**Background**

Molecular biology and clinical laboratories spin small samples dozens of times a day, and many of those samples spoil when warm. They need a refrigerated benchtop microcentrifuge for capped 1.5 and 2 mL tubes that shares a crowded bench with other instruments. We expect to sell 2,000 a year. It is an upper-middle product: buyers compare prices, but put safety and long service first.

**Goals**

- Spin 30 tubes at once, with at least 18,000 x g at the tube's bottom. Tubes are 10.8 mm across under a 13 mm rim and up to 40 mm long.
- Hold samples at 4 °C at top speed in a 25 °C room.
- Reach top speed within 20 s, and stop within 20 s.
- The lid opens and closes with one hand, at no more than 20 N at its front edge, and stays open by itself.
- The rotor's own lid locks in less than one turn.
- After a power cut, the user can see that the rotor is still and free the samples with a common tool.

**Constraints**

- At most 430 mm wide, 710 mm deep and 330 mm high, without the mains plug; usable under a shelf 700 mm above the bench.
- At most 55 kg, for two people to lift.
- 230 V through an IEC 60320 C14 inlet, at most 1,200 W.
- IEC 61010-1 and IEC 61010-2-020: a burst rotor stays inside, and the lid cannot be opened while the rotor turns.
- The open lid withstands 100 N at its edge.
- Surfaces are wiped with 70% ethanol. Rotor and rotor lid come out and are autoclaved at 121 °C.
- 50 mL spilled in the chamber must not reach motor or electronics. At least 100 mL of condensate is collected and emptied without tools.
- 20 runs a day for ten years.

# The design

**Thirty tubes set the radius**

I start with the rotor, because everything else wraps round it. Thirty 13 mm rims in one ring need a radius of at least 6.5 / sin 6° = 62 mm. I put the mouths at 65 mm, which leaves about 0.4 mm between rims. Two rings of fifteen would fit a smaller rotor, but the inner ring would pull less than the outer. With the bores leaning 45°, a tube's bottom lies at about 93 mm. There 18,000 x g takes 13,200 rpm, so I choose 14,000 rpm, or 1,466 rad/s: 1,466² x 0.093 / 9.81 = 20,400 x g, or 20,800 at the bore's outermost point, 95 mm out.

The rim then runs at 1,466 x 0.0985 = 144 m/s. A free aluminium hoop at that speed carries 2,810 x 144² = 58 MPa. The bores concentrate this, so I want a strong alloy: 7075-T6, forged, turned on both sides, drilled in an indexing jig, hard anodised and balanced. The bores are 11 mm, with about 2.7 mm between neighbours just below their lead-in.

From its section, the loaded rotor has an inertia of about 0.0076 kg m². It stores 0.5 x 0.0076 x 1,466² = 8.2 kJ. That figure sizes the motor, the brake and the guard.

**Where the compressor goes**

Under the bowl, the compressor's 165 mm and its mounts would reach 229 mm above the bench before a 92 mm bowl and the lid began, so the 330 mm limit is lost. Beside the chamber, a 332 mm guard and a 144 mm compressor make 476 mm, against 430 mm allowed. It goes behind, next to the condenser and fan, under a raised hood. The mains boards stand in front of the chamber on a steel bulkhead, which divides them from the wet side.

A 6 mm steel base plate carries everything. The covers carry no machinery, so they can be plastic.

**Living with an unbalanced load**

Users balance tubes by eye. One gram too much at 80 mm pulls with 0.001 x 0.08 x 1,466² = 172 N, turning 233 times a second. Held rigidly, that goes into the bearings and the bench. I therefore set the motor on three rubber mounts and let the rotor find its own mass centre. An acceleration sensor on the motor's flange stops a badly loaded run.

The motor is a bought induction type with a three-phase converter. A brushed motor would be simpler to drive, but its brushes wear and shed dust over 20 runs a day. Its 1.1 N m brings the rotor to 636 rad/s in 0.0076 x 636 / 1.1 = 4.4 s. Held up to top speed, that torque would take 1.6 kW. From there I count on 700 W at the shaft, a brief overload of a 500 W motor, with the compressor paused: the other 6.6 kJ take 9.5 s, before air drag. For braking, 220 ohm on a bus of about 400 V takes 730 W. That slows the rotor to 664 rad/s in about 9 s; below that, the motor's 1.1 N m takes another 5 s.

The swaying motor passes through a hole in the chamber's floor. A 2 mm EPDM diaphragm closes it, clamped to the motor's neck and to a 9 mm collar in the bowl. The hole is 170 mm and the motor's flange about 164 mm, so the motor comes out upward with the cooling circuit closed.

**The cold chamber and its armour**

The bowl is 1 mm stainless steel, deep drawn. Four turns of 8 mm copper tube are soldered round it, and a rigid foam jacket fills the space out to the guard. The guard is 4 mm steel, rolled and welded, held down by six pillars. A 6 mm ring on top forms an inward flange, and carries the deck and the hinge. The guard's openings lie above or below the rotor body, which spans 140 to 188 mm above the bench.

Condensate leaves by a drain tube into a sliding tray on the left, away from the boards.

**A lid that is light in the hand but shut hard**

The lid contains a 2 mm steel plate, and I estimate its weight at 6 N m about the hinge. That is only 17 N at the front edge, but the lid would not stay up. Gas struts would hold it, but lose pressure over ten years. Two torsion springs of 3.5 mm wire sit on the hinge rod. Each gives about 30 N mm a degree and is wound 125° when shut: 7.5 N m together, falling to 2.7 N m at 80° open. Less friction, that lifts the lid about 17° by itself, and at the top holds it against its open stop.

The chamber seal is 0.9 m round. Even 0.1 N/mm there would need over 40 N from the hand, so a plain latch loses. The user only brings the lid onto the gasket, and a gearmotor does the rest. Two eccentrics with 5 mm throw swing steel hooks into the lid's strikers and draw them down the last 2 mm or so. They rest 4° past dead centre, where the gasket cannot drive them back. The lid switch, the lock switch and the motor's thermostat lie in series in the drive's enabling line. For power cuts there is a sight glass in the lid, and a screwdriver slot in the shaft's end behind a hole in the right wall.

**Taking the rotor out**

The hub sits on the motor's cone under an M8 nut. At 5 N m the cone carries about 8 N m, seven times the motor's torque. The nut is captive, so undoing it jacks the rotor free. The rotor lid's knob has three pins that run down spiral grooves in the hub and over small humps into pockets. That takes about 160°.

**Making 2,000 a year**

Housing, front panel, plinth and lid skin are injection moulded in flame-retardant PC-ABS, with 3 mm walls and drafted sides. Those tools are spread over several years' output, but have still to be quoted. Chassis parts are laser cut and bent, which needs no tools of their own. Hub, nut and knob are turned. The keypad is one polyester foil, unbroken over its tactile switches and glued to a clear pane behind its window, so ethanol finds no gap; soft domes on it guide a gloved finger. Compressor, fans, motor, gearmotor, inlet and switches are bought.

Assembly goes upward from the base plate: plinth, feet and mounts; condenser, motor and compressor; guard, jacket and bowl. The circuit is then brazed, evacuated and charged while everything is open. Boot, inlet, bulkhead, guard ring, lock and boards follow, then front panel, housing and rotor. The lid goes on as a unit, strikers first, with four bolts driven from above, and the tray slides in last.

**Check against the brief**

Size is met: 383.5 mm over the tray's front, 641 mm deep and about 294 mm high. The open lid reaches about 622 mm, so the shelf is cleared. Mass is met at 47 kg. Thirty tubes at 20,400 x g is met. The rotor lid is met at 160°.

Holding 4 °C is to be tested; the condenser's capacity is my largest open question, and the heat balance at top speed must be worked out first. Run-up and stop are to be tested, with sums of about 14 s each. The inlet is a C14: met. Input is rated at 1,050 W, to be tested at the end of run-up.

Opening force is met, at a few newtons, and the lid stays up. Closing is missed: I estimate 11 to 23 N, and with a dry gasket lip that sticks the hand needs more than the 20 N. The cost of a better seal is a stiffer last few millimetres. Before release the gasket's lip must become thinner or softer until even a dry one closes below 20 N in a test, though it may then keep out less warm air.

At 100 N on the open lid, 100 x 0.357 = 36 N m presses 2.0 kN onto the stop bar. Each end takes half of it 3 mm outside its ear, about 60 MPa in bending. Arms and welds are to be tested. Burst containment and the rest of the safety standards are to be tested too. That the lid stays locked while the rotor turns isn't shown: the supply board receives the speed signal and drives the lock, but the circuit that blocks it until standstill, even after a single fault, must be worked out. After a power cut, the glass shows the hub, and the 8 mm hole admits a flat screwdriver. The torque that turns the gearmotor backwards must be measured; if it is too much for hand or gears, a lower ratio is needed. The slot would also free the lid over a coasting rotor, so the hole needs a warning beside it, which the model lacks.

The collar holds back over 200 mL even with the drain blocked, so a spill on the bowl's floor stays off the motor as long as the tray below has room. With the rotor out, though, liquid can land on the motor's neck and seep down the 0.05 mm gap round the shaft. The spill target stays open until the motor is specified with a shaft seal. The bowl's floor is flat, so the last film must be wiped up. The tray holds about 185 mL to the brim: met, though it has no handle. A 50 mL spill may find 100 mL already in it. A tray 16 mm high would hold 130 mL, and the last 20 mL would run over beside the motor. This one is 22 mm high, so the 100 + 50 = 150 mL stand about 4 mm below the brim, since a bench is seldom quite level. Ethanol wiping and repeated autoclaving are to be tested. The hub's shrink fit is the point to watch, with a circlip behind it. By my estimate, speed and heat would leave a hub 0.06 mm over its bore only a few microns of grip at the worst tolerances, too little for 8.2 kJ. I make it 0.08 mm. The 0.02 mm gained presses with about 28 MPa on 700 mm², and at a friction of 0.1 that alone carries 28 x 700 x 0.1 x 0.014 = 27 N m, against the motor's 1.1. At its tightest the fit presses with about 115 MPa at rest. Round the rotor's bore that makes a combined stress of some 200 MPa, and about the same at top speed: less than half the alloy's yield strength. The heated rotor and the hub from dry ice still slip together with over 0.02 mm to spare. The autoclave test must also show that the fit doesn't relax. Ten years' duty is to be tested, springs first. Cost is not costed. The thinner or softer gasket lip is not yet in the model.

design.py (build123d, millimetres) builds the pieces and their assembly, and ends with product, the parts list, where each made piece names the folder of its shop programs. Its other words: bodies: what moves as one, the first standing still; joins: how the copies of a body hold; joints: a tree, each at 0 in the pose drawn; flexible: thin and springy; stops: copies that meet at the end of a range; loops: pins that close a linkage; followers: pushed along until they touch; springs: their two ends; order: each copy with the way it comes from, and how far; show: about six seconds of the product at work; along: threaded on before the wire is fixed; bends: pressed aside as the other moves; in_place: wound, tied or threaded where it sits; yearly: how many are made in a year; spec: the ratings, loads, sizes and flows of such a product; harnesses: wires and cables with their ends, holds and runs, cut to length; tolerances: datums, sizes and fits that matter, by piece. Part 1 of 3:

FILE: design.py
"""Refrigerated benchtop microcentrifuge: 30 x 1.5/2 mL, 14,000 rpm, 20,800 x g, 230 V."""
from functools import cache
from math import asin, ceil, cos, degrees, radians, sin, tan

from build123d import *


LOW = (Align.CENTER, Align.CENTER, Align.MIN)
HIGH = (Align.CENTER, Align.CENTER, Align.MAX)
CUT, KEEP = Mode.SUBTRACT, Mode.INTERSECT
X, Y, Z = Vector(1, 0, 0), Vector(0, 1, 0), Vector(0, 0, 1)
SIDES = (-1, 1)
TAP_DRILL = {3: 2.5, 4: 3.3, 6: 5, 8: 6.8}

# Body
WIDTH, FRONT, REAR, BOW_R, CORNER_R, REAR_R = 380, -314, 320, 2400, 38, 12
WALL, SHEET, DRAFT = 3, 2, tan(radians(1))
FOOT_H, SEAM, PLINTH_LEAN, DECK = 12, 40, 7, 225
BROW, HOOD = -249, 136
CREASE, EDGE_R = 152, 2
COVE_R, CREASE_R = WALL / 2, 10  # inside corners of the covers
ROOF = [(-321, 270, 267, 236), (-246, 276, 271, 245), (-60, 287, 277, 261), (135, 294, 281, 272), (321, 288, 279, 270)]  # y; z of crown, crease, side
VENT_L, VENT_W, VENT_PITCH = 40, 3, 8
SIDE_VENTS = [(260, 160, 26), (215, 160, 26), (170, 160, 26)]  # y and z of the middle, slots
LEFT_VENTS = [(125, 140, 15), (80, 140, 15), (-220, 136, 18)]
REAR_VENTS = [(x, 160, 20) for x in (20, 65, 110)]
FLOOR_VENTS = [(x, -65, 14) for x in (-45, 0, 45)]  # the motor's air
BASE, BASE_T = 44, 6  # top of the steel base
FEET, FOOT_SEAT = [(s * 150, y) for s in SIDES for y in (-252, 295)], 9
FOOT_HOLE = 8  # room round the M6 screws for the scatter of the plinth's shrinkage

# Keypad: x across, y up the slope, z out of it
SLOPE = 60
PANEL = Pos(0, -306, 190) * Rot(SLOPE, 0, 0)
PANEL_FOOT, PANEL_HALF, PANEL_TOP, PANEL_CROWN, PANEL_CHIN = 149.5, 147.5, 82, 92, -30
FOIL_T, KEY_TRAVEL, KEY_PROUD, KEY_PLAY = 0.15, 0.3, 0.8, 1.5
KEY_SWITCH, STEM_D = (6, 6, 3.5), 3.5
KEY_SIZES = {"Round key": (12.5, 12.5), "Function key": (12.5, 12.5), "Lit key": (14, 14), "Start key": (20, 20), "Program key": (18, 8)}
MENU_X, KEY_ROW, MENU_PITCH, START_X = -102, 46, 18, 108
KEY_SPOTS = {
    "Round key": [(MENU_X + i * MENU_PITCH, KEY_ROW + j * MENU_PITCH) for i, j in ((0, 1), (-1, 0), (0, 0), (1, 0), (0, -1))]
    + [(43.5 * i, y) for i in (-1, 0, 1) for y in (11, -9)] + [(85, KEY_ROW)],
    "Function key": [(MENU_X + MENU_PITCH, y) for y in (11, -9)],
    "Lit key": [(START_X, KEY_ROW + 22 * s) for s in SIDES],
    "Start key": [(START_X, KEY_ROW)],
    "Program key": [(21.25 * i, 79) for i in range(-2, 3)],
}
KEYS = [(f"{kind}-{i}", at, KEY_SIZES[kind]) for kind, spots in KEY_SPOTS.items() for i, at in enumerate(spots, 1)]
WINDOW, DISPLAY, PANE_T = (116, 36), (122, 42), 1
PCB_T, PCB_HOLE, CONTROL_DEPTH, TAB_DEPTH = 1.6, 3.2, 8, 12
CONTROL_OUTLINE = [(-95, -17), (95, -17), (128, -3), (128, 78), (60, 85.5), (-60, 85.5), (-128, 78), (-128, -3)]
CONTROL_SCREWS = [(s * x, y) for s in SIDES for x, y in ((122, 58), (112, 5), (68, 72), (22, 1))]
PANEL_SCREWS = [(s * 142, y) for s in SIDES for y in (28, 54)]

# Lid
LID_FRONT, LID_REAR, LID_RIM = -246, 128, DECK + 2
SIGHT_D, DISH_D, SIGHT_Z = 38, 66, 280
LINER, PLATE, PLATE_HALF, PLATE_REAR = DECK + 6, DECK + 18.5, 170, 94  # undersides of liner and plate
LINER_T = 2.5
LID_SCREWS = [(s * 135, y) for s in SIDES for y in (-205, 65)]
LID_MAGNET_X = -58  # a Hall switch on the control board feels it
HINGE_Y, HINGE_Z, LID_OPEN, ROD_D = 110, 271, 80, 10
EAR_X, BAR_D, BAR_DROP, BRACKET_YS = 88.5, 8, 18, (95, 130)
HINGE_SCREWS = [(s * 62, y) for s in SIDES for y in (102, 123)]
ARM_T, ARM_TAB, ARM_TABS = 5, 12, (-200, 65)
EAR_HOLES = [(HINGE_Z, ROD_D), (HINGE_Z - BAR_DROP, BAR_D + 0.1)]
SPRING_WIRE, SPRING_R, SPRING_PITCH, SPRING_TURNS, SPRING_LEAN, SPRING_WIND = 3.5, 8, 3.7, 17, 25, 125
SPRING_XS, SPACER_L = (-14.5, 79.5), 25

# Lock
LOCK_Y, LOCK_Z, LOCK_D, LOCK_FLAT, THROW = -240, 147, 10, 4, 5
LOCK_HOME, LOCK_TURN, STOP_R, STOP_DROP = -4, 105, 11, 10  # a pin in an arc slot ends the turn past dead centre
GUIDE_RISE, GUIDE_D, CATCH_Z, STRIKER_TIP, HOOK_BITE = 24, 6, 207, 199, 4
STRIKER_SLOT, KERB = (30, 11.8), 4  # too narrow for a 12 mm finger; a kerb keeps spills out
SLOT_Y = LOCK_Y - 1.5  # the strikers swing forward as they rise
LID_TILT = 6  # the lid is fitted strikers first, and its hinge swung down onto the deck
CHEEK_X, HOOK_X, HOOK_T, CAM_D, CAM_L, SEAT_D = 130, 115, 4, 30, 11.6, 24
BULKHEAD_Y = -229
GEARMOTOR_SCREWS = [(-17, s * 15) for s in SIDES]
SWITCH_HOLES, SWITCH_SET = [(-2, 19.1), (20.2, 8.8)], 2  # from the free plunger's tip; slots, set with a gauge while the housing is off
SWITCH_PRESS, SWITCH_T, LUG_R = (2.7, 1.2), 10, 25  # lid, lock: a lug trips the second only at dead centre

# Chamber and drive
AXIS_Y = -60
CHAMBER = Pos(0, AXIS_Y, 0)
BOWL_R, BOWL_T, BOWL_FLOOR, BOWL_TOP, BOWL_RIM = 135, 1, 120, 211.5, 156
BOWL_HOLE, COLLAR_R, COLLAR_TOP = 170, 91, 129  # the motor and its mounts come out through the hole
GUARD_R, GUARD_T, GUARD_TOP, MOUTH_R, PILLAR_D = 166, 4, DECK - WALL - BASE_T, 150, 12
PILLAR_L, PILLAR_TAP = GUARD_TOP - BASE, (6, 14, 18)  # size, thread's length, hole's depth
CABLE_ANGLES, CABLE_GATE, TRAY_GATE, AIR_GATE = (-30, 210), (30, 24), (104, 26), (70, 50)
COIL_D, COIL_PITCH, COIL_TURNS, COIL_Z, LINE_D, TUBE_WALL = 8, 15, 4, 142, 6.35, 0.8
COIL_R, COIL_TOP = BOWL_R + BOWL_T + COIL_D / 2 + 0.05, COIL_Z + COIL_TURNS * COIL_PITCH
DRAIN, PROBE, DRAIN_D, PROBE_D = (-104, 0), (-60, -85), 8, 8
TRAY, TRAY_FRONT, TRAY_X = (102, 100, 22), (132, 25), -190.5  # holds a 50 mL spill on top of 100 mL
MOUNT_H, MOTOR_D, MOTOR_TOP, NECK_D, NECK_TOP, INTAKE_D = 20, 90, 122, 50, 136, 70
GASKET_T, GASKET_RISE = 2.5, 3.2
MOTOR_MOUNTS = [(p.position.X, p.position.Y) for p in PolarLocations(68, 3)]
PILLARS = [tuple(CHAMBER.position + X.rotate(Axis.Z, a) * (GUARD_R + PILLAR_D / 2))[:2] for a in (45, 75, 105, 135, 225, 315)]
DECK_SCREWS = [(s * 80, AXIS_Y + t * 138) for s in SIDES for t in SIDES]

# Rotor
ROTOR_Z, HUB_Z, HUB_D, HUB_H, HUB_SEAT, NUT_SEAT = 136, 138, 26, 70, 28, 34
CONE = ((8, 6), (5, 21))  # radius and height in the hub of both ends; the tightened cone carries the torque
CODE_MAGNET, CODE_SPOTS = (4, 2), [(s * 13, 0) for s in SIDES]  # their number and spacing tell the rotor's type
PLACES, BORE_D, BORE_DEPTH, BORE_ANGLE, MOUTH = 30, 11, 37.5, 45, (65, 0, 38)  # tube 1.5 hole
SEAL_D, SEAL_CORD, SEAL_GROOVE, RIM_Z = 148, 2.5, (3.4, 1.5), 52
COVER_Z, COVER_T, KNOB_D, KNOB_SPIGOT, KNOB_WASHER = ROTOR_Z + RIM_Z + 0.4, 1.5, 37, 30, 0.5
PIN_Z, PIN_D, LEAD, KNOB_TURN, HUMP = 61, 3, 30, 30, 0.3
HUB_SEAL, HUB_SEAL_Z = (23.5, 1.5), 45.5

# Cooling
COMPRESSOR = Pos(80, 232, BASE + MOUNT_H)
COMPRESSOR_FEET = [(s * 85, t * 52) for s in SIDES for t in SIDES]
CONDENSER_X, FIN_Y, FINS, FIN_PITCH, FIN_T, ROW_PITCH, PASS_PITCH, PASSES = -148, 162, 62, 2, 0.2, 28, 42, 4
PASS_ZS = [73 + PASS_PITCH * i for i in range(PASSES)]
FIN, FIN_L = (2 * ROW_PITCH, PASSES * PASS_PITCH), (FINS - 1) * FIN_PITCH + FIN_T
FAN_AT = Vector(-110, FIN_Y + FIN_L / 2, sum(PASS_ZS) / PASSES)
FAN_SCREWS, CLINCH_HOLE = [(s * 52.5, t * 52.5) for s in SIDES for t in SIDES], 5.4
PORT_X, PORT_Y, SOCKET = CONDENSER_X + ROW_PITCH / 2, FIN_Y - 11, 6
DRYER, DRYER_L = Vector(-39, PORT_Y, PASS_ZS[0]), 80
SUCTION, DISCHARGE = Vector(-30, 265, 150), Vector(50, PORT_Y, 180)
DUCT_X, DUCT_TOP, DUCT_HALF = -178, FAN_AT.Z + FIN[1] / 2 + 0.5, FIN_L / 2 + 1  # mouth, roof and sides of the shroud
DUCT_LEAN, DUCT_FOAM = 3, 8  # the mouth follows the housing's draft
COIL_INLET = Vector(COIL_R, AXIS_Y - 24, COIL_Z)

# Electrics
BOARD_HALF, STANDOFF, SUPPLY_RISE = 105, 25, 51
BOARDS_AT = Pos(0, BULKHEAD_Y + SHEET - STANDOFF, 122) * Rot(90, 0, 0)
CONVERTER_OUTLINE, SUPPLY_OUTLINE = ([(-BOARD_HALF, low), (BOARD_HALF, low), (BOARD_HALF, high), (-BOARD_HALF, high)] for low, high in ((-68, 20), (-22, 22)))
CONVERTER_SCREWS = [(s * 90, y) for s in SIDES for y in (-63, 15)] + [(-20, -63)]
SUPPLY_SCREWS = [(s * 92, t * 17) for s in SIDES for t in SIDES] + [(-4, -17)]
BOARD_SCREWS = CONVERTER_SCREWS + [(x, y + SUPPLY_RISE) for x, y in SUPPLY_SCREWS]
MODULE_AT, MODULE_H, MODULE_SCREWS = Pos(-45, -22, PCB_T), 8, [(s * 20.5, 0) for s in SIDES]
MODULE_LEADS = [(x, -13.5) for x in (-20.6, -15.9, -11.2, -6.5, 0, 6.5, 11.2, 15.9, 20.6)]  # SDIP-25L
SINK, SINK_BASE, SINK_FINS = (72, 50, 26), 6, 8
SINK_FAN_AT, SINK_FAN_SCREWS = BOARDS_AT * MODULE_AT * Pos(0, 0, MODULE_H + SINK[2]), [(s * 20, t * 20) for s in SIDES for t in SIDES]
INLET_AT, INLET_CUT, INLET_L = Vector(183, 95, 90), (47.4, 27.4), 40
ROCKER, ROCKER_TAIL, ROCKER_TILT, ROCKER_PIVOT = (11, 17, 8), (4.5, 12), 8, Pos(15, 0, -3)
PLUNGER_D, PLUNGER_L, CLICK_SEAT, CLICK_WIRE, CLICK_FITTED, CLICK_FREE = 2.4, 6, 2, 0.3, 6, 8  # the rocker's plungers and their springs
BLADE, BLADE_SLOPE, POLES = (2.5, 9, 0.5), 15, [(s * 3, 0) for s in SIDES]
PLUNGER_REACH = CLICK_SEAT + CLICK_FITTED + PLUNGER_L - PLUNGER_D / 2  # from the pivot to the middle of the tip
BLADE_RIDGE = (PLUNGER_D / 2 + PLUNGER_REACH * cos(radians(ROCKER_TILT + BLADE_SLOPE))) / cos(radians(BLADE_SLOPE))
BLADE_FALL = BLADE[1] / 2 * tan(radians(BLADE_SLOPE))
RESISTOR_AT, EARTHS = Pos(-106, -279, BASE) * Rot(0, 0, 90), [(95, 96), (150, 148), (128, -212)]  # inlet, compressor, motor
BULKHEAD_SCREWS = [(x, BULKHEAD_Y - 12) for x in (-102, -55, 15, 55, 102)]
SHROUD_SCREWS = [(FAN_AT.X + 12, FAN_AT.Y + s * 45) for s in SIDES]
INLET_SCREWS = [(INLET_AT.X - 14, INLET_AT.Y + s * 30) for s in SIDES]
RESISTOR_SCREWS = [(0, s * 49) for s in SIDES]
SWITCHES = [Plane((-CHEEK_X, LOCK_Y, STRIKER_TIP + SWITCH_PRESS[0]), -Y, X).location,
            Plane((SWITCH_T - CHEEK_X, LOCK_Y - PIN_D / 2 + SWITCH_PRESS[1], LOCK_Z - LUG_R), -Z, -X).location]
SWITCH_SCREWS = [[tuple((place * Pos(hole)).position)[1:] for hole in SWITCH_HOLES] for place in SWITCHES]
SWAY_AT = CHAMBER * Rot(0, 0, 240) * Pos(54, 0, BASE + MOUNT_H + 5)
RIBBON = "SPEED SHUT ROTOR OPEN TEMP LID SWAY LOCKED TX GND RX COOL GND +5V"
TIES = {name: Pos(x, y, BASE) * Rot(0, 0, heading) for name, x, y, heading in (
    ("fan", -25, 146, 90), ("rear", 176, 0, 0), ("waist", 176, -95, 0), ("side", 174, -185, 0), ("motor", 106, -121, 60), ("right", 152, -185, 0), ("front", 85, -294, 90), ("middle", 5, -294, 90),
    ("sensors", -106, -121, -60), ("left", -152, -185, 0))} | {name: Plane((s * (CHEEK_X + SHEET), -254, z), Y * s, X * s).location for name, s, z in (("left cheek", -1, 86), ("right cheek", 1, 100))}


def sind(a):
    return sin(radians(a))


def cosd(a):
    return cos(radians(a))


def outline(*corners):
    """A face through corners (u, v) or (u, v, radius)."""
    with BuildSketch() as s:
        Polygon(*[c[:2] for c in corners], align=None)
        for u, v, r in (c for c in corners if len(c) == 3):
            fillet(s.vertices().sort_by_distance((u, v, 0))[0], r)
    return s.sketch


def turned(*corners):
    """A body of revolution about Z from corners (r, z) or (r, z, radius)."""
    with BuildPart() as p:
        with BuildSketch(Plane.XZ):
            add(outline(*corners))
        revolve(axis=Axis.Z)
    return p.part


def ring(inside, outside, height):
    return turned((inside / 2, 0), (outside / 2, 0), (outside / 2, height), (inside / 2, height))


def fold(start, end, a, b, t=SHEET):
    """A square bend of the sheet about the line from start to end, between the directions a and b."""
    run = Vector(end) - Vector(start)
    with BuildPart() as p:
        with BuildSketch(Plane(start, a, a.cross(b))):
            Circle(2 * t)
            Circle(t, mode=CUT)
            Rectangle(2 * t, 2 * t, align=Align.MIN, mode=KEEP)
        extrude(amount=run.length, dir=run.normalized())
    return p.part


# ---------------------------------------------------------------- Covers

def plan(inset):
    """The body seen from above: bowed front, round corners."""
    with BuildSketch() as s:
        with Locations((0, FRONT + BOW_R)):
            Circle(BOW_R - inset)
        Rectangle(WIDTH - 2 * inset, 2 * (REAR - inset), mode=KEEP)
        fillet(s.vertices().group_by(Axis.Y)[0], CORNER_R - inset)
        fillet(s.vertices().group_by(Axis.Y)[-1], REAR_R - inset)
    return s.sketch


def walls(*levels):
    """The plan lofted through levels (z, inset)."""
    with BuildPart() as p:
        for z, inset in levels:
            with BuildSketch(Plane.XY.offset(z)):
                add(plan(inset))
        loft(ruled=True)
    return p.part


@cache
def hull(inset):
    """The closed instrument: drafted walls under a crowned roof with bevelled shoulders."""
    half = WIDTH / 2 + 1
    with BuildPart() as p:
        for y, crown, crease, side in ROOF:
            with BuildSketch(Plane.XZ.offset(-y)) as rib:
                with BuildLine():
                    ThreePointArc((-CREASE, crease - inset), (0, crown - inset), (CREASE, crease - inset))
                    for s in SIDES:
                        Polyline((s * CREASE, crease - inset), (s * half, side - 1.3 * inset), (s * half, 0))
                    Line((-half, 0), (half, 0))
                make_face()
                if inset == WALL:
                    fillet(rib.vertices().group_by(Axis.Y)[-1], CREASE_R)
        loft()
        add(walls((SEAM - inset, inset * (1 - DRAFT)), (SEAM + 260, inset + 260 * DRAFT)), mode=KEEP)
    return p.part


def brink(builder, y):
    """The edges in which the roof meets a wall that runs across at y."""
    return [e for e in builder.edges() if abs((e @ 0.5).Y - y) < 3 and (e @ 0.5).Z > DECK + 15 and abs((e % 0.5).X) > 0.5]


def corners_above(builder, z):
    """The edges above z in which two faces meet at over 45 degrees."""
    normals = {}
    for face in builder.faces():
        for e in face.edges().filter_by(lambda e: e.length > 1 and (e @ 0.5).Z > z):
            normals.setdefault(e, []).append(face.normal_at(e @ 0.5))
    return [e for e, n in normals.items() if n[0].get_angle(n[-1]) > 45]


@cache
def body(inset):
    """The hull less the lid's bay and the scoop that the keypad lies in."""
    floor, lean = DECK - inset, 100 * 1.5 * DRAFT
    with BuildPart() as p:
        add(hull(inset))
        with BuildSketch(Plane.YZ):
            add(outline((BROW - inset, floor, 1.5 + inset), (HOOD + inset, floor, 1.5 + inset), (HOOD + inset + lean, floor + 100), (BROW - inset - lean, floor + 100)))
        extrude(amount=WIDTH, both=True, mode=CUT)
        fillet(brink(p, HOOD + inset), 5 - inset)
        cheek = [(155 + inset / 2, -inset, 10 + inset), (185 + inset, 70)]
        with BuildSketch(Plane(PANEL * Rot(90, 0, 0))):
            add(outline(*cheek, *[(-c[0], *c[1:]) for c in reversed(cheek)]))
        extrude(amount=112, both=True, mode=CUT)
        if inset < 1:
            fillet([e for e in p.edges() if (e @ 0.5).Y < BROW - 3 and (e @ 0.5).Z > 170], EDGE_R - inset)
        if inset == WALL:
            fillet([e for e in corners_above(p, SEAM) if (e @ 0.5).Y > BROW - 5 or (e @ 0.5).Z < DECK + 10], COVE_R)
    return p.part


def panel_room(gap):
    """What the front panel takes of the body, between the two seams."""
    with BuildPart() as p:
        with BuildSketch(Plane(PANEL)):
            with BuildLine():
                ThreePointArc((-CREASE, PANEL_TOP + gap), (0, PANEL_CROWN + gap), (CREASE, PANEL_TOP + gap))
                Polyline((CREASE, PANEL_TOP + gap), (CREASE, -200), (-CREASE, -200), (-CREASE, PANEL_TOP + gap))
            make_face()
        extrude(amount=100, both=True)
        with BuildSketch(Plane.XZ.offset(6 - BROW)):
            add(outline((-PANEL_FOOT - gap, SEAM), (PANEL_FOOT + gap, SEAM), (PANEL_HALF + gap - 0.3, 280), (0.3 - PANEL_HALF - gap, 280)))
        extrude(amount=80, mode=KEEP)
    return p.part


def slots(fields):
    return [(u, v + (i - (count - 1) / 2) * VENT_PITCH) for u, v, count in fields for i in range(count)]


@cache
def make_housing():
    with BuildPart() as p:
        add(body(0))
        add(body(WALL), mode=CUT)
        add(panel_room(0.4), mode=CUT)
        for rim, depth, taper, mode in ((WALL, KERB + 1, -1, Mode.ADD), (0, KERB + WALL + 1, 0.6, CUT)):  # the strikers' slots
            with BuildSketch(Plane.XY.offset(DECK + KERB)), Locations(*[(s * HOOK_X, SLOT_Y) for s in SIDES]):
                RectangleRounded(STRIKER_SLOT[0] + 2 * rim, STRIKER_SLOT[1] + 2.4 * rim, 2)
            extrude(amount=-depth, taper=taper, mode=mode)
        with BuildSketch(Plane.XY.offset(DECK - 8)):  # openings of the deck
            with Locations((0, AXIS_Y)):
                Circle(MOUTH_R)
            with Locations(*DECK_SCREWS):
                Circle(2.5)
            with Locations(*HINGE_SCREWS):
                Circle(3.5)
        with BuildSketch(Plane.YZ.offset(-WIDTH / 2 - 1)):
            with Locations(*slots(SIDE_VENTS + LEFT_VENTS)):
                Rectangle(VENT_L, VENT_W)
            with Locations((AXIS_Y, BASE)):
                Rectangle(TRAY[1] + 1, 2 * TRAY[2] + 2)
        with BuildSketch(Plane.YZ.offset(WIDTH / 2 - 8)):  # outlet, mains window and release hole
            with Locations(*slots(SIDE_VENTS)):
                Rectangle(VENT_L, VENT_W)
            with Locations((INLET_AT.Y, INLET_AT.Z)):
                RectangleRounded(52, 32, 2)
            with Locations((LOCK_Y, LOCK_Z)):
                Circle(4)
        with BuildSketch(Plane.XZ.offset(-REAR - 1)), Locations(*slots(REAR_VENTS)):
            Rectangle(VENT_L, VENT_W)
        extrude(amount=9, mode=CUT, clean=False)
    return p.part


def key_shape(size, more=0):
    with BuildSketch() as s:
        if size[0] == size[1]:
            Circle(size[0] / 2 + more)
        else:
            RectangleRounded(size[0] + 2 * more, size[1] + 2 * more, 2.5 + more)
    return s.sketch


@cache
def breast(inset):
    """The front below the keypad's plane; it swells from the plinth up to the keypad's chin."""
    with BuildPart() as p:
        for z, side, middle in ((SEAM - 10, -308.8, -313.5), (SEAM + 260, -303, -328.5)):
            with BuildSketch(Plane.XY.offset(z)):
                with BuildLine():
                    ThreePointArc((-160, side + inset), (0, middle + inset), (160, side + inset))
                    Polyline((160, side + inset), (160, -200), (-160, -200), (-160, side + inset))
                make_face()
        loft()
        split(bisect_by=Plane(PANEL).offset(-inset), keep=Keep.BOTTOM)
    return p.part


def make_front_panel():
    with BuildPart() as tongue:  # it laps behind the housing, holds the apron in and leads spills down the seams
        add(breast(WALL - 1))
        add(panel_room(-0.1), mode=KEEP)
        add(breast(WALL + 1.2) & panel_room(2.4))
        add(breast(2 * WALL), mode=CUT)
        add(panel_room(-2.4), mode=CUT)
        split(bisect_by=Plane.XY.offset(BASE + 2))
    with BuildPart() as p:
        with Locations(PANEL.inverse()):
            add(breast(0))
            add(breast(WALL), mode=CUT)
            add(panel_room(-0.4), mode=KEEP)
            add(tongue.part)
        for spots, depth, d, pilot, deep in ((CONTROL_SCREWS, CONTROL_DEPTH, 6.6, 2.4, 7), (PANEL_SCREWS, TAB_DEPTH, 7.4, 2.8, 10)):
            with Locations(*[(x, y, -depth) for x, y in spots]):
                Cone(d / 2, d / 2 + 0.2, depth - 1, align=LOW)
                Cone(pilot / 2 + 0.05, pilot / 2 - 0.05, deep, align=LOW, mode=CUT)
        with BuildSketch():
            for _, at, size in KEYS:
                with Locations(at):
                    add(key_shape((max(size[0] - 2, size[1]), size[1]), KEY_PLAY))  # room for the foil to dish
            with Locations((0, KEY_ROW)):
                RectangleRounded(*WINDOW, 1)
        extrude(amount=-WALL, mode=CUT)
        with BuildSketch(), Locations((0, KEY_ROW)):  # the pane's seat
            RectangleRounded(DISPLAY[0] + 0.6, DISPLAY[1] + 0.6, 1)
        extrude(amount=-PANE_T, mode=CUT)
    return p.part


def make_foil():
    """Unbroken over the keys; its adhesive seals it to the panel and to the pane."""
    half = PANEL_HALF - 2
    with BuildPart() as p:
        with BuildSketch() as s:
            with BuildLine():
                top = ThreePointArc((-half, PANEL_TOP - 1), (0, PANEL_CROWN - 1.5), (half, PANEL_TOP - 1))
                chin = ThreePointArc((half, -1.5), (0, PANEL_CHIN + 1.5), (-half, -1.5))
                Line(top @ 1, chin @ 0)
                Line(chin @ 1, top @ 0)
            make_face()
            fillet(s.vertices(), 3)
            with Locations((0, KEY_ROW)):
                RectangleRounded(*WINDOW, 1, mode=CUT)
        extrude(amount=FOIL_T, dir=Z)
    return p.part


def make_pane():
    with BuildPart() as p:
        with BuildSketch():
            RectangleRounded(*DISPLAY, 1)
        extrude(amount=PANE_T)
    return p.part


def make_key(kind):
    with BuildPart() as p:
        extrude(key_shape(KEY_SIZES[kind]), KEY_PROUD)
        fillet(p.edges().group_by(Axis.Z)[-1], 0.6)
    return p.part


def make_plinth():
    under, r = BASE - BASE_T, FOOT_HOLE / 2
    with BuildPart() as p:
        add(walls((FOOT_H, PLINTH_LEAN), (SEAM, 0)))
        with BuildPart(mode=CUT):  # the front's seams run on through the plinth as grooves
            with Locations(*[(s * PANEL_FOOT, FRONT, 0) for s in SIDES]):
                Box(1.2, 40, 2 * SEAM + 2)
            add(walls((FOOT_H, PLINTH_LEAN + 1), (SEAM, 1)), mode=CUT)
        add(walls((FOOT_H + WALL, PLINTH_LEAN + WALL - 0.7), (SEAM, WALL)), mode=CUT)
        with Locations(*[(x, y, FOOT_H) for x, y in FEET]):
            Cone(r + 3.2, r + 2.7, under - FOOT_H, align=LOW)
            Cone(r, r + 0.3, under - FOOT_H, align=LOW, mode=CUT)
        fillet(p.edges().group_by(Axis.Z)[1], COVE_R)
        with BuildSketch():  # access to screws and air for the motor
            with Locations(*PILLARS):
                Circle(9)
            with Locations(*slots(FLOOR_VENTS)):
                Rectangle(VENT_L, VENT_W)
        extrude(amount=SEAM, mode=CUT)
    return p.part


def make_tray():
    length, width, height = TRAY
    with BuildPart() as p:
        with BuildSketch(Plane.XY.offset(height)), Locations((length / 2 - 1.5, 0)):
            RectangleRounded(length, width, 4)
        extrude(amount=-height, taper=1)
        with BuildSketch(Plane.XY.offset(height)), Locations((-1.5, 7)):
            RectangleRounded(3, TRAY_FRONT[0], 1)
        extrude(amount=-TRAY_FRONT[1], taper=1)
        with BuildSketch(Plane.XY.offset(height)), Locations((length / 2 - 1.5, 0)):
            RectangleRounded(length - 4, width - 4, 2)
        extrude(amount=2 - height, taper=1, mode=CUT)
    return p.part


# ---------------------------------------------------------------- Lid

@cache
def lid_body(inset):
    low, lean = LID_RIM - inset, 80 * DRAFT
    with BuildPart() as p:
        add(hull(inset))
        with BuildSketch(Plane.YZ):
            add(outline((LID_FRONT + inset, low), (LID_REAR - inset, low), (LID_REAR - inset - lean, low + 80), (LID_FRONT + inset + lean, low + 80)))
        extrude(amount=WIDTH, both=True, mode=KEEP)
        fillet(brink(p, LID_REAR - inset), 6 - inset)
        if inset < 1:
            fillet(brink(p, LID_FRONT), 2.5 - inset)
            fillet([e for e in p.edges() if abs((e @ 0.5).X) > CREASE + 1 and (e @ 0.5).Z > LID_RIM + 1 and e.length > 200], EDGE_R - inset)
        if inset == WALL:
            fillet(corners_above(p, LID_RIM), COVE_R)
        with Locations((0, AXIS_Y, SIGHT_Z - inset)):
            Cone(SIGHT_D / 2 + 1 + inset / 4, DISH_D - SIGHT_D / 2 + inset / 4, 14, align=LOW, mode=CUT)
    return p.part


def lid_reliefs():
    """Room in the skirt for the hinge and the kerbs; the mould shuts on their leaning sides."""
    with BuildPart() as p:
        with BuildSketch(Plane.XZ.offset(5 - LID_REAR)):
            relief = [(170, LID_RIM - 1), (168, 252), (EAR_X + ARM_T + 5, 252), (EAR_X + ARM_T + 3, HINGE_Z + 11.5)]
            add(outline(*relief, *[(-x, z) for x, z in reversed(relief)]))
        extrude(amount=-40)
        with BuildSketch(Plane.XZ.offset(-5 - LID_FRONT)), Locations(*[(s * HOOK_X, LID_RIM) for s in SIDES]):
            Trapezoid(STRIKER_SLOT[0] + 12, 2 * KERB - 2, 80)
        extrude(amount=40)
    return p.part


def make_lid_skin():
    with BuildPart() as p:
        add(lid_body(0))
        with BuildPart(mode=CUT):
            add(lid_body(WALL))
            with Locations(*[(x, y, PLATE + SHEET) for x, y in LID_SCREWS]):  # bosses
                add(turned((1.8, 0), (4.2, 0), (4.6, 45), (1.4, 45)), mode=CUT)
        with Locations((0, AXIS_Y, SIGHT_Z)):
            Cylinder(SIGHT_D / 2, 4 * WALL, mode=CUT)
        add(lid_reliefs(), mode=CUT)
        with BuildSketch(Plane.YZ):  # the heel clears the deck as the lid swings
            add(outline((HINGE_Y, LID_RIM), (LID_REAR + 2, LID_RIM - 1), (LID_REAR + 2, LID_RIM + 4)))
        extrude(amount=WIDTH, both=True, mode=CUT)
    return p.part


def make_lid_plate():  # its skirts catch fragments that clear the guard; two strikers, and a flange for the springs
    t, front, rear, side, half = SHEET, LOCK_Y + 1.5 * SHEET, PLATE_REAR - 2 * SHEET, PLATE_HALF - 2 * SHEET, EAR_X - 0.2
    rise, fall, hem = PLATE + 2 * t, PLATE - t, LID_RIM + 0.5
    with BuildPart() as p:
        with BuildSketch(Plane.XY.offset(PLATE)):
            add(outline((-side, front), (side, front), (side, rear), (-side, rear)))
            with Locations(*LID_SCREWS):
                Circle(2.4, mode=CUT)
            with Locations((0, AXIS_Y)):
                Circle(SIGHT_D / 2 + 1.5, mode=CUT)
            with Locations(*[(s * (EAR_X + ARM_T / 2), y) for s in SIDES for y in ARM_TABS]):
                Rectangle(ARM_T + 0.3, ARM_TAB + 0.3, mode=CUT)
        extrude(amount=t)
        add(fold((-half, rear, rise), (half, rear, rise), -Z, Y))
        with Locations((0, PLATE_REAR - t / 2, rise)):
            Box(2 * half, t, HINGE_Z + 10 - rise, align=LOW)
        for s in SIDES:
            add(fold((s * side, front + t, fall), (s * side, rear - t, fall), Z, X * s))
            with Locations((s * (PLATE_HALF - t / 2), (front + rear) / 2, hem)):
                Box(t, rear - front - 2 * t, fall - hem, align=LOW)
            add(fold((s * (half + t), rear, fall), (s * (side - t), rear, fall), Z, Y))
            with Locations((s * (half + side) / 2, PLATE_REAR - t / 2, hem)):
                Box(side - half - 2 * t, t, fall - hem, align=LOW)
        add(fold((-HOOK_X - 13, front, fall), (HOOK_X + 13, front, fall), Z, -Y))
        with BuildSketch(Plane.XZ.offset(-LOCK_Y)):
            striker = [(HOOK_X - 13, DECK + KERB + 1, 1), (HOOK_X - 13, STRIKER_TIP, 1), (HOOK_X + 13, STRIKER_TIP, 1), (HOOK_X + 13, fall)]
            add(outline(*striker, *[(-c[0], *c[1:]) for c in reversed(striker)]))
            with Locations(*[(s * HOOK_X, CATCH_Z + 9) for s in SIDES]):
                RectangleRounded(9, 18, 1, mode=CUT)
        extrude(amount=t / 2, both=True)
    return p.part


def make_hinge_arm():  # a rib along the lid plate; its tail takes the stop bar in a round seat
    foot, front, rear = PLATE + SHEET - HINGE_Z, LOCK_Y + 15 - HINGE_Y, PLATE_REAR - 2 * SHEET - HINGE_Y
    bar = Vector(BAR_DROP * sind(LID_OPEN), -BAR_DROP * cosd(LID_OPEN) - 0.1)
    with BuildPart() as p:
        with BuildSketch():
            add(outline((front, foot), (rear, foot), (-8, -11, 4), (11, -11, 9.5), (11, bar.Y + 2.6), (BAR_DROP + 2, bar.Y + 2.6), (BAR_DROP + 2, 10, 3), (rear, 10, 10), (-80, foot + 14, 30), (front, foot + 6, 3)))
            with Locations(*[(y - HINGE_Y, foot) for y in ARM_TABS]):
                Rectangle(ARM_TAB, 2 * SHEET - 0.6)
            Circle(ROD_D / 2 + 0.125, mode=CUT)
            with Locations(bar):
                Circle(BAR_D / 2 + 0.1, mode=CUT)
        extrude(amount=ARM_T)
    return p.part


def liner_body(inset):
    with BuildPart() as p:
        with BuildSketch(Plane.XY.offset(PLATE)):
            front, rear = LOCK_Y + 2 * SHEET + inset, PLATE_REAR - 2 * SHEET - inset
            add(outline(*[(s * (PLATE_HALF - 2 * SHEET - inset), y, 8 - inset) for s, y in ((-1, front), (1, front), (1, rear), (-1, rear))]))
        extrude(amount=LINER + inset - PLATE, taper=2)
        fillet(p.edges().group_by(Axis.Z)[0], 1.5 * LINER_T - inset)
    return p.part


def make_lid_liner():
    with BuildPart() as p:
        add(liner_body(0))
        add(liner_body(LINER_T), mode=CUT)
        with Locations(*[(x, y, LINER) for x, y in LID_SCREWS]):
            Cone(7.8, 7.3, PLATE - LINER, align=LOW)
            fillet(p.edges(Select.LAST).group_by(Axis.Z)[0], LINER_T / 2)
            Cone(5.3, 4.9, PLATE - LINER - LINER_T, align=LOW, mode=CUT)
            Cylinder(2.4, PLATE - LINER, align=LOW, mode=CUT)
        with Locations((0, AXIS_Y, LINER)):
            Cylinder(SIGHT_D / 2 - 2, LINER_T, align=LOW, mode=CUT)
    return p.part


def make_lid_foam():
    return ring(SIGHT_D + 8, 2 * MOUTH_R - 8, 10)


def make_sight_glass():  # a cup between liner and skin, its wall
    r, top = SIGHT_D / 2, SIGHT_Z - LINER - LINER_T
    return turned((r - 1.5, 0), (r + 1.2, 0), (r + 0.7, top - WALL), (r - 0.2, top - WALL), (r - 0.2, top - 0.5), (0, top - 0.5), (0, top - WALL), (r - 2.2, top - WALL, 1))


def make_hinge_bracket():  # bolted through the deck from above, so the lid comes off with its springs wound
    t, (front, rear) = ARM_T, BRACKET_YS
    half, low = EAR_X - 0.5 - 2 * t, DECK + 2 * t
    with BuildPart() as p:
        with BuildSketch(Plane.XY.offset(DECK)):
            add(outline((-half, front), (half, front), (half, rear), (-half, rear)))
            with Locations(*HINGE_SCREWS):
                Circle(3.3, mode=CUT)
        extrude(amount=t)
        for s in SIDES:
            add(fold((s * half, front, low), (s * half, rear, low), -Z, X * s, t))
            with BuildSketch(Plane.YZ.offset(s * (half + t))):
                add(outline((front, low), (rear, low), (rear, low + 11, 3), (HINGE_Y + 10, low + 12, 4), (HINGE_Y + 10, HINGE_Z + 10, 9), (HINGE_Y - 10, HINGE_Z + 10, 9), (front, low + 11)))
                for z, d in EAR_HOLES:
                    with Locations((HINGE_Y, z)):
                        Circle(d / 2, mode=CUT)
            extrude(amount=s * t)
    return p.part


def blind_thread(d, length, depth):
    core = TAP_DRILL[d]
    return turned((0, 0), (d / 2, 0), (d / 2, length), (core / 2, length), (core / 2, depth), (0, depth + 0.3 * core))


def clip_rod(d, span, groove, width):
    """A rod with a groove for an E-clip outside each end of span."""
    r, end = d / 2 - 0.025, span / 2 + width + 2.5
    half = [(r, span / 2), (groove / 2, span / 2), (groove / 2, span / 2 + width), (r, span / 2 + width), (r, end - 0.5), (r - 0.5, end), (0, end)]
    return turned(*half, *[(u, -v) for u, v in reversed(half)])


HINGE_ROD = (ROD_D, 2 * (EAR_X + ARM_T + 0.5), 8, 1.05)
GUIDE_ROD = (GUIDE_D, 2 * (CHEEK_X + SHEET + 0.5), 5, 0.75)


def make_hinge_rod():
    return clip_rod(*HINGE_ROD)


def make_stop_bar():
    with BuildPart() as p:
        Cylinder(BAR_D / 2, 2 * (EAR_X + ARM_T + 1.5))
    return p.part


# ---------------------------------------------------------------- Bent tube and wire
# A path is (diameter, wall, start, heading, side of the first bend, moves); a move is a straight's length, ("turn", degrees) or (degrees, radius[, pitch]).

BAR_LEAN = degrees(asin((SPRING_R + SPRING_WIRE / 2 + BAR_D / 2) / BAR_DROP))
SPRING_LEG = (HINGE_Y - PLATE_REAR - (SPRING_R + SPRING_WIRE / 2) * cosd(SPRING_LEAN)) / sind(SPRING_LEAN)
SPRING_UP, SPRING_IN = Z.rotate(Axis.X, -SPRING_LEAN), Y.rotate(Axis.X, -SPRING_LEAN)
LINE_R, SUCTION_R, CAPILLARY_R, CAPILLARY_LIFT, CROSSING_Y, LOOP_Z = 13, 24, 6, 6, 138, 90
LAGGING_D, LAGGING_WALL, LAGGING_LIFT = 23, 6, 1.5
PORT = Vector(PORT_X, PORT_Y + SOCKET, 0)


def suction_way(y, lift, z):
    """From y round the compressor and down to z, lift above the suction line; the long legs give as the compressor sways."""
    return [CROSSING_Y - y - SUCTION_R, (90, SUCTION_R), COIL_R - SUCTION.X - 2 * SUCTION_R, ("turn", 180), (90, SUCTION_R),
            SUCTION.Y - CROSSING_Y - 2 * SUCTION_R, ("turn", 90), (90, SUCTION_R + lift), COIL_TOP - SUCTION_R - z]


PATHS = {
    "Lid spring": (SPRING_WIRE, 0, -SPRING_IN * SPRING_R - SPRING_UP * SPRING_LEG, SPRING_UP, SPRING_IN,
                   [SPRING_LEG, (360 * SPRING_TURNS + 180 + BAR_LEAN - SPRING_LEAN, SPRING_R, SPRING_PITCH), 15]),
    "Evaporator": (COIL_D, TUBE_WALL, COIL_INLET, Y, -X,
                   [AXIS_Y - COIL_INLET.Y, (360 * COIL_TURNS, COIL_R, COIL_PITCH), *suction_way(AXIS_Y, 0, SUCTION.Z - SOCKET)]),
    "Lagging": (LAGGING_D, LAGGING_WALL, Vector(COIL_R, AXIS_Y, COIL_TOP + LAGGING_LIFT), Y, -X, suction_way(AXIS_Y, LAGGING_LIFT, SUCTION.Z)),
    "Capillary": (2, 0.6, COIL_INLET + Y * 10, -Y, Z,
                  [28, (90, CAPILLARY_R), COIL_TOP + CAPILLARY_LIFT - COIL_Z - 2 * CAPILLARY_R, (90, CAPILLARY_R), ("turn", 90),
                   *suction_way(COIL_INLET.Y - 18, CAPILLARY_LIFT, DRYER.Z + 16), (810, 16, 4), SUCTION.Y + CAPILLARY_LIFT - 16 - DRYER.Y - DRYER_L + SOCKET]),
    "Hairpin": (COIL_D, TUBE_WALL, X * ROW_PITCH / 2, Y, -X, [FIN_L + 16, (180, ROW_PITCH / 2), FIN_L + 16]),
    "Return bend": (LINE_D, TUBE_WALL, Y * SOCKET, -Y, Z, [13, (180, PASS_PITCH / 2), 13]),
    "Discharge line": (LINE_D, TUBE_WALL, PORT + Z * PASS_ZS[-1], -Y, X,  # a hanging loop takes the compressor's sway
                       [17, (90, LINE_R), 14, ("turn", -90), (90, LINE_R), PASS_ZS[-1] - LOOP_Z - 2 * LINE_R, ("turn", 180), (90, LINE_R), DISCHARGE.X - PORT_X - 14 - 4 * LINE_R,
                        (90, LINE_R), DISCHARGE.Z - LOOP_Z - 2 * LINE_R, ("turn", -90), (90, LINE_R), 17]),
    "Liquid line": (LINE_D, TUBE_WALL, PORT + Z * PASS_ZS[0], -Y, X, [17, (90, LINE_R), DRYER.X - PORT_X - 2 * LINE_R, (90, LINE_R), 17]),
}


def stations(name):
    """Each stretch of a path, half a turn at most: its move, and the places of the section before and after it (z ahead, x toward the bend)."""
    _, _, start, heading, side, moves = PATHS[name]
    here = Plane(start, side, heading).location
    for move in moves:
        if not isinstance(move, tuple):
            yield move, here, (here := here * Pos(0, 0, move))
        elif move[0] == "turn":
            here = here * Rot(0, 0, move[1])
        else:
            angle, radius, pitch = (*move, 0)[:3]
            step = angle / ceil(angle / 180)
            for _ in range(ceil(angle / 180)):
                yield (step, radius, pitch), here, (here := here * Pos(radius, pitch * step / 360, 0) * Rot(0, step, 0) * Pos(-radius, 0, 0))


def make_bent(name):
    d, wall = PATHS[name][:2]
    stretches = []
    for move, here, _ in stations(name):
        with BuildPart() as p:
            with BuildSketch():
                Circle(d / 2)
                if wall:
                    Circle(d / 2 - wall, mode=CUT)
            if not isinstance(move, tuple):
                extrude(amount=move)
            elif move[2]:
                angle, radius, pitch = move
                sweep(path=Plane((radius, 0, 0), -X, Y) * Edge.make_helix(pitch, pitch * angle / 360, radius), is_frenet=True)
            else:
                revolve(axis=Axis((move[1], 0, 0), Y), revolution_arc=move[0])
        stretches.append(here * p.solid())
    return stretches[0].fuse(*stretches[1:], glue=True, tol=0.001)


def make_lagging():
    """Slit foam hose round suction line and capillary; its mitred end closes the jacket's channel."""
    with BuildPart() as p:
        add(make_bent("Lagging"))
        with Locations(CHAMBER):
            Cylinder(GUARD_R - GUARD_T - 0.5, DECK, align=LOW, mode=CUT)
    return p.part


def make_lid_spring():
    first, *_, last = stations("Lid spring")
    with BuildPart() as p:
        with BuildSketch(Plane.YZ.offset(SPRING_WIRE / 2)):
            Circle(SPRING_R + SPRING_WIRE / 2)
            Circle(SPRING_R - SPRING_WIRE / 2, mode=CUT)
        extrude(amount=last[1].position.X - SPRING_WIRE)
        for length, place, _ in (first, last):
            with Locations(place):
                Cylinder(SPRING_WIRE / 2 - 0.01, length, align=LOW)
    return p.part


# ---------------------------------------------------------------- Chassis and lock

def on(place, spots):
    """Where spots of a placed piece lie in plan."""
    return [tuple((place * Pos(*s)).position)[:2] for s in spots]


MOUNTS = on(CHAMBER, MOTOR_MOUNTS) + on(COMPRESSOR, COMPRESSOR_FEET)
BASE_SCREWS = BULKHEAD_SCREWS + SHROUD_SCREWS + INLET_SCREWS
BASE_TAPS = {6: FEET + MOUNTS, 4: BASE_SCREWS + EARTHS + on(RESISTOR_AT, RESISTOR_SCREWS)}


def make_base_plate():
    with BuildPart() as p:
        with BuildSketch():
            add(plan(WALL + 0.8))
            for d, spots in (*BASE_TAPS.items(), (6.6, PILLARS), (INTAKE_D + 8, [(0, AXIS_Y)])):
                with Locations(*spots):
                    Circle(d / 2, mode=CUT)
        extrude(amount=BASE_T)
    return p.part


def make_bulkhead():
    """The wall that carries the two power boards; its two cheeks carry the lock and the front panel."""
    t, low, edge, waist = SHEET, BASE + 2 * SHEET, BULKHEAD_Y - SHEET, LOCK_Z - 28
    half = CHEEK_X - t
    tab = [(PANEL * Pos(0, v, -TAB_DEPTH - 2 * t)).position for v in (20, 62)]
    with BuildPart() as p:
        with BuildSketch(Plane.XZ.offset(-BULKHEAD_Y)):
            web = [(half, low), (half, waist), (100, waist, 4), (100, 198, 4)]
            add(outline(*web, *[(-c[0], *c[1:]) for c in reversed(web)]))
            with Locations(*[(x, y + BOARDS_AT.position.Z) for x, y in BOARD_SCREWS]):
                Circle(2.1, mode=CUT)
        extrude(amount=-t)
        add(fold((-110, edge, low), (110, edge, low), Y, -Z))
        with BuildSketch(Plane.XY.offset(BASE)):
            add(outline((-110, edge - 18, 3), (110, edge - 18, 3), (110, edge), (-110, edge)))
            with Locations(*BULKHEAD_SCREWS):
                Circle(2.25, mode=CUT)
        extrude(amount=t)
        for s in SIDES:
            add(fold((s * half, edge, low + 6), (s * half, edge, waist - 4), Y, X * s))
            with BuildSketch(Plane.YZ.offset(s * CHEEK_X)):
                add(outline((edge, low + 6), (edge, 205, 5), (-256, 219, 5), *[(v.Y, v.Z) for v in reversed(tab)], (-268, 180, 5), (-268, 100, 5), (-250, low + 6, 3)))
                with Locations((LOCK_Y, LOCK_Z)):
                    Circle(6, mode=CUT)
                    with Locations((0, GUIDE_RISE)):
                        Circle(GUIDE_D / 2 + 0.1, mode=CUT)
                if s < 0:
                    for spots, angle in zip(SWITCH_SCREWS, (90, 0)):
                        with Locations(*spots):
                            SlotCenterToCenter(SWITCH_SET, 3.3, rotation=angle, mode=CUT)
                    with Locations((LOCK_Y, LOCK_Z)), Locations(*GEARMOTOR_SCREWS):
                        Circle(1.7, mode=CUT)
                else:
                    play, pin = degrees(0.2 / STOP_R), 180 + STOP_DROP
                    with Locations((LOCK_Y, LOCK_Z)):
                        SlotArc(Edge.make_circle(STOP_R, start_angle=pin + LOCK_HOME + play, end_angle=pin + LOCK_TURN - play), PIN_D + 0.4, mode=CUT)
            extrude(amount=s * t)
            root = s * (CHEEK_X + 2 * t)
            add(fold(tab[0] + X * root, tab[1] + X * root, X * -s, Plane(PANEL).z_dir))
            with BuildSketch(Plane(PANEL).offset(-TAB_DEPTH)):
                add(outline((root, 20), (s * 147, 20, 2), (s * 147, 62, 2), (root, 62)))
                with Locations(*PANEL_SCREWS):
                    Circle(1.95, mode=CUT)
            extrude(amount=-t)
    return p.part


def make_hook():
    """The eye rides on the eccentric, the slot on the guide rod; the bevelled nose draws the striker down and holds it straight above the shaft."""
    nose, tip = CATCH_Z - LOCK_Z + THROW, SHEET / 2 - HOOK_BITE
    near = Vector(THROW * sind(LOCK_TURN), GUIDE_RISE + THROW * cosd(LOCK_TURN)).length - 0.5
    far = GUIDE_RISE + THROW + 0.5
    with BuildPart() as p:
        with BuildSketch() as s:
            Circle(SEAT_D / 2 + 5)
            add(outline((-8, 0), (8, 0), (13, 45, 20), (13, nose + 8, 6), (-1, nose + 8, 2), (tip, nose + 3, 2), (tip, nose + 1.6, 0.4), (-1, nose), (3, nose, 0.5), (3, 48, 6), (-8, 39, 6)))
            Circle(SEAT_D / 2 + 0.125, mode=CUT)
            with Locations((0, (near + far) / 2)):
                SlotCenterToCenter(far - near, GUIDE_D + 0.25, rotation=90, mode=CUT)
        extrude(amount=HOOK_T)
    return p.part


CLIPS = {SEAT_D: (22.9, 1.2), HUB_SEAT: (26.6, 1.5), KNOB_SPIGOT: (28.6, 1.5)}  # DIN 471: groove, thickness
CAM_GROOVE = CAM_L + HOOK_T + 0.4
CAM_END = CAM_GROOVE + CLIPS[SEAT_D][1] + 2
CAM_PINS = [Pos(STOP_R * cosd(STOP_DROP), THROW - STOP_R * sind(STOP_DROP)), Pos(0, -CAM_D / 2, 3.8) * Rot(-90, 0, 0)]  # stop pin, switch lug
STOP_DEPTH = 6.5


def make_eccentric():
    r, (groove, t) = SEAT_D / 2, CLIPS[SEAT_D]
    with BuildPart() as p:
        add(turned((0, 0), (CAM_D / 2, 0), (CAM_D / 2, CAM_L), (r, CAM_L), (r, CAM_GROOVE), (groove / 2, CAM_GROOVE), (groove / 2, CAM_GROOVE + t + 0.1),
                   (r, CAM_GROOVE + t + 0.1), (r, CAM_END - 0.5), (r - 0.5, CAM_END), (0, CAM_END)))
        with Locations((0, THROW)):
            Cylinder(LOCK_D / 2, CAM_END, align=LOW, mode=CUT)
        with Locations((0, THROW, CAM_L / 2)):
            Cylinder(2, CAM_D / 2, rotation=(-90, 0, 0), align=LOW, mode=CUT)
        with Locations(*CAM_PINS):
            add(turned((0, 0), (PIN_D / 2, 0), (PIN_D / 2, STOP_DEPTH), (0, STOP_DEPTH + 0.3 * PIN_D)), mode=CUT)
    return p.part


SHAFT_ENDS, SHAFT_FLATS, SHAFT_SLOT = (-144, 182), ((-144, -118), (118, 128)), (2, 3)


def make_lock_shaft():
    r, (start, end) = LOCK_D / 2 - 0.025, SHAFT_ENDS
    with BuildPart() as p:
        with Locations((0, 0, start)):
            Cylinder(r, end - start, align=LOW)
        for a, b in SHAFT_FLATS:
            with Locations((0, LOCK_FLAT + 1, a)):
                Box(LOCK_D, 2, b - a, align=LOW, mode=CUT)
        with Locations((0, 0, end)):  # a screwdriver turns it after loss of power
            Box(LOCK_D, *SHAFT_SLOT, align=HIGH, mode=CUT)
    return p.part


def make_guide_rod():
    return clip_rod(*GUIDE_ROD)


def make_inlet_bracket():
    t, low = SHEET, BASE + 2 * SHEET
    x, y, z = INLET_AT
    with BuildPart() as p:
        with BuildSketch(Plane.YZ.offset(x)):
            add(outline((y - 37, low), (y + 37, low), (y + 37, z + 24, 4), (y - 37, z + 24, 4)))
            with Locations((y, z)):
                Rectangle(*INLET_CUT, mode=CUT)
        extrude(amount=-t)
        add(fold((x - 2 * t, y - 37, low), (x - 2 * t, y + 37, low), X, -Z))
        with BuildSketch(Plane.XY.offset(BASE)):
            add(outline((x - 2 * t, y - 37), (x - 2 * t, y + 37), (x - 22, y + 37, 3), (x - 22, y - 37, 3)))
            with Locations(*INLET_SCREWS):
                Circle(2.25, mode=CUT)
        extrude(amount=t)
    return p.part


# ---------------------------------------------------------------- Chamber and cooling

def bowl_side(out):
    """The bowl's inside (0) or outside (BOWL_T), from the collar round the motor to the flange."""
    return [(COLLAR_R - out, COLLAR_TOP - out, 3.5 - out), (COLLAR_R - out, BOWL_FLOOR - out, 2.5 + out), (BOWL_R + out, BOWL_FLOOR - out, 16 + out), (BOWL_R + out, BOWL_TOP - out, 6 - out)]


def make_bowl():
    r = BOWL_HOLE / 2
    with BuildPart() as p:
        add(turned((r, COLLAR_TOP), *bowl_side(0), (BOWL_RIM, BOWL_TOP), (BOWL_RIM, BOWL_TOP - BOWL_T), *reversed(bowl_side(BOWL_T)), (r, COLLAR_TOP - BOWL_T)))
        for at, d in ((DRAIN, DRAIN_D + 0.1), (PROBE, PROBE_D + 0.1)):
            with Locations((*at, BOWL_FLOOR)):
                Hole(d / 2)
    return p.part

def gates():
    """Ways through jacket and guard for the tray, the motor's warm air, the cables and the suction line: (angle, width, from z, to z)."""
    low = [(180, TRAY_GATE), (90, AIR_GATE), *[(a, CABLE_GATE) for a in CABLE_ANGLES]]
    return [(a, width, BASE, BASE + height) for a, (width, height) in low] + [(30.5, 48, COIL_TOP - 9, GUARD_TOP)]


def make_guard():
    with BuildPart() as p:
        add(turned((GUARD_R - GUARD_T, BASE), (GUARD_R, BASE), (GUARD_R, GUARD_TOP), (GUARD_R - GUARD_T, GUARD_TOP)))
        for angle, width, low, high in gates():
            arc = degrees(width / (GUARD_R - GUARD_T / 2))
            with BuildSketch(Plane.XZ.rotated((0, 0, angle - arc / 2))), Locations((GUARD_R, (low + high) / 2)):
                Rectangle(4 * GUARD_T, high - low)
            revolve(axis=Axis.Z, revolution_arc=arc, mode=CUT)
    return p.part


SUNK_HEAD = 13.5  # ISO 10642 M6


def make_guard_ring():
    """The guard's inward flange; it carries the deck, and the hinge on its tongue."""
    with BuildPart() as p:
        with BuildSketch():
            with Locations((0, AXIS_Y)):
                Circle(GUARD_R + 2)
            with Locations(*PILLARS):
                Circle(13)
            add(outline((-EAR_X, 0), (EAR_X, 0), (EAR_X, HOOD, 6), (-EAR_X, HOOD, 6)))
            for d, spots in ((2 * MOUTH_R, [(0, AXIS_Y)]), (4, DECK_SCREWS), (6, HINGE_SCREWS)):
                with Locations(*spots):
                    Circle(d / 2, mode=CUT)
        extrude(amount=BASE_T)
        with Locations(*[(x, y, BASE_T) for x, y in PILLARS]):
            CounterSinkHole(3.3, SUNK_HEAD / 2, counter_sink_angle=90)
    return p.part


def make_pillar():
    with BuildPart() as p:
        Cylinder(PILLAR_D / 2, PILLAR_L, align=LOW)
        with Locations(Location(), Pos(0, 0, PILLAR_L) * Rot(180, 0, 0)):
            add(blind_thread(*PILLAR_TAP), mode=CUT)
    return p.part


def suction_channel():
    with BuildPart() as p:
        with BuildSketch(Plane.XY.offset(COIL_TOP - 5)), Locations((COIL_R, 0)):
            add(outline((-20, 0), (5, 0), (5, 61), (12, 61), (12, 100), (-5, 100), (-5, 67), (-20, 67)))
        extrude(amount=30)
        draft(p.faces().filter_by(Axis.Z, reverse=True), Plane.XY.offset(COIL_TOP - 5), -4)  # the mould shuts on these sides
    return p.part


def make_jacket():
    top, floor, outer, inner = BOWL_TOP - BOWL_T, BOWL_FLOOR - BOWL_T, GUARD_R - GUARD_T - 0.3, COIL_R + COIL_D / 2 + 0.5
    with BuildPart() as p:
        add(turned((BOWL_HOLE / 2, floor), (inner, floor, 20), (inner + 1.5, top), (outer, top), (outer - 2.5, BASE), (140, BASE), (138, floor - 18, 6), (BOWL_HOLE / 2, floor - 18)))
        for at, d in ((DRAIN, DRAIN_D + 4), (PROBE, PROBE_D)):
            with Locations((*at, floor)):
                Hole(d / 2 + 0.5)
        for angle, width, low, high in gates()[:-1]:
            with Locations(Rot(0, 0, angle) * Pos(BOWL_R + 10, 0, low)):
                Box(50, width, high - low, align=LOW, mode=CUT)
        with Locations((COIL_R - 2, -27, COIL_Z - 5)):  # channels for the coil's two ends
            Box(14, 54, 100, align=LOW, mode=CUT)
        add(suction_channel(), mode=CUT)
    return p.part


def make_gasket():
    """The guard ring bends its conical foot down onto the bowl, the lid its lip."""
    r, heel, tip = MOUTH_R, BOWL_TOP + GASKET_T, LINER + 1.5
    return turned((r - GASKET_T, BOWL_TOP), (r, BOWL_TOP), (BOWL_RIM, BOWL_TOP + GASKET_RISE), (BOWL_RIM, heel + GASKET_RISE), (r, heel),
                  (r, DECK + 3, 3), (r - 7, tip), (r - 9, tip), (r - 9, tip - 1), (r - GASKET_T, DECK + 2, 1))


BOOT_NECK, BOOT_SKIRT, BOOT_T = NECK_D / 2 - 0.3, COLLAR_R - 0.3, 2
BOOT_INSIDE = [(BOOT_NECK, NECK_TOP), (BOOT_NECK, COLLAR_TOP + 0.5), (BOOT_SKIRT, COLLAR_TOP, 3.5), (BOOT_SKIRT, BOWL_FLOOR + 1.5)]
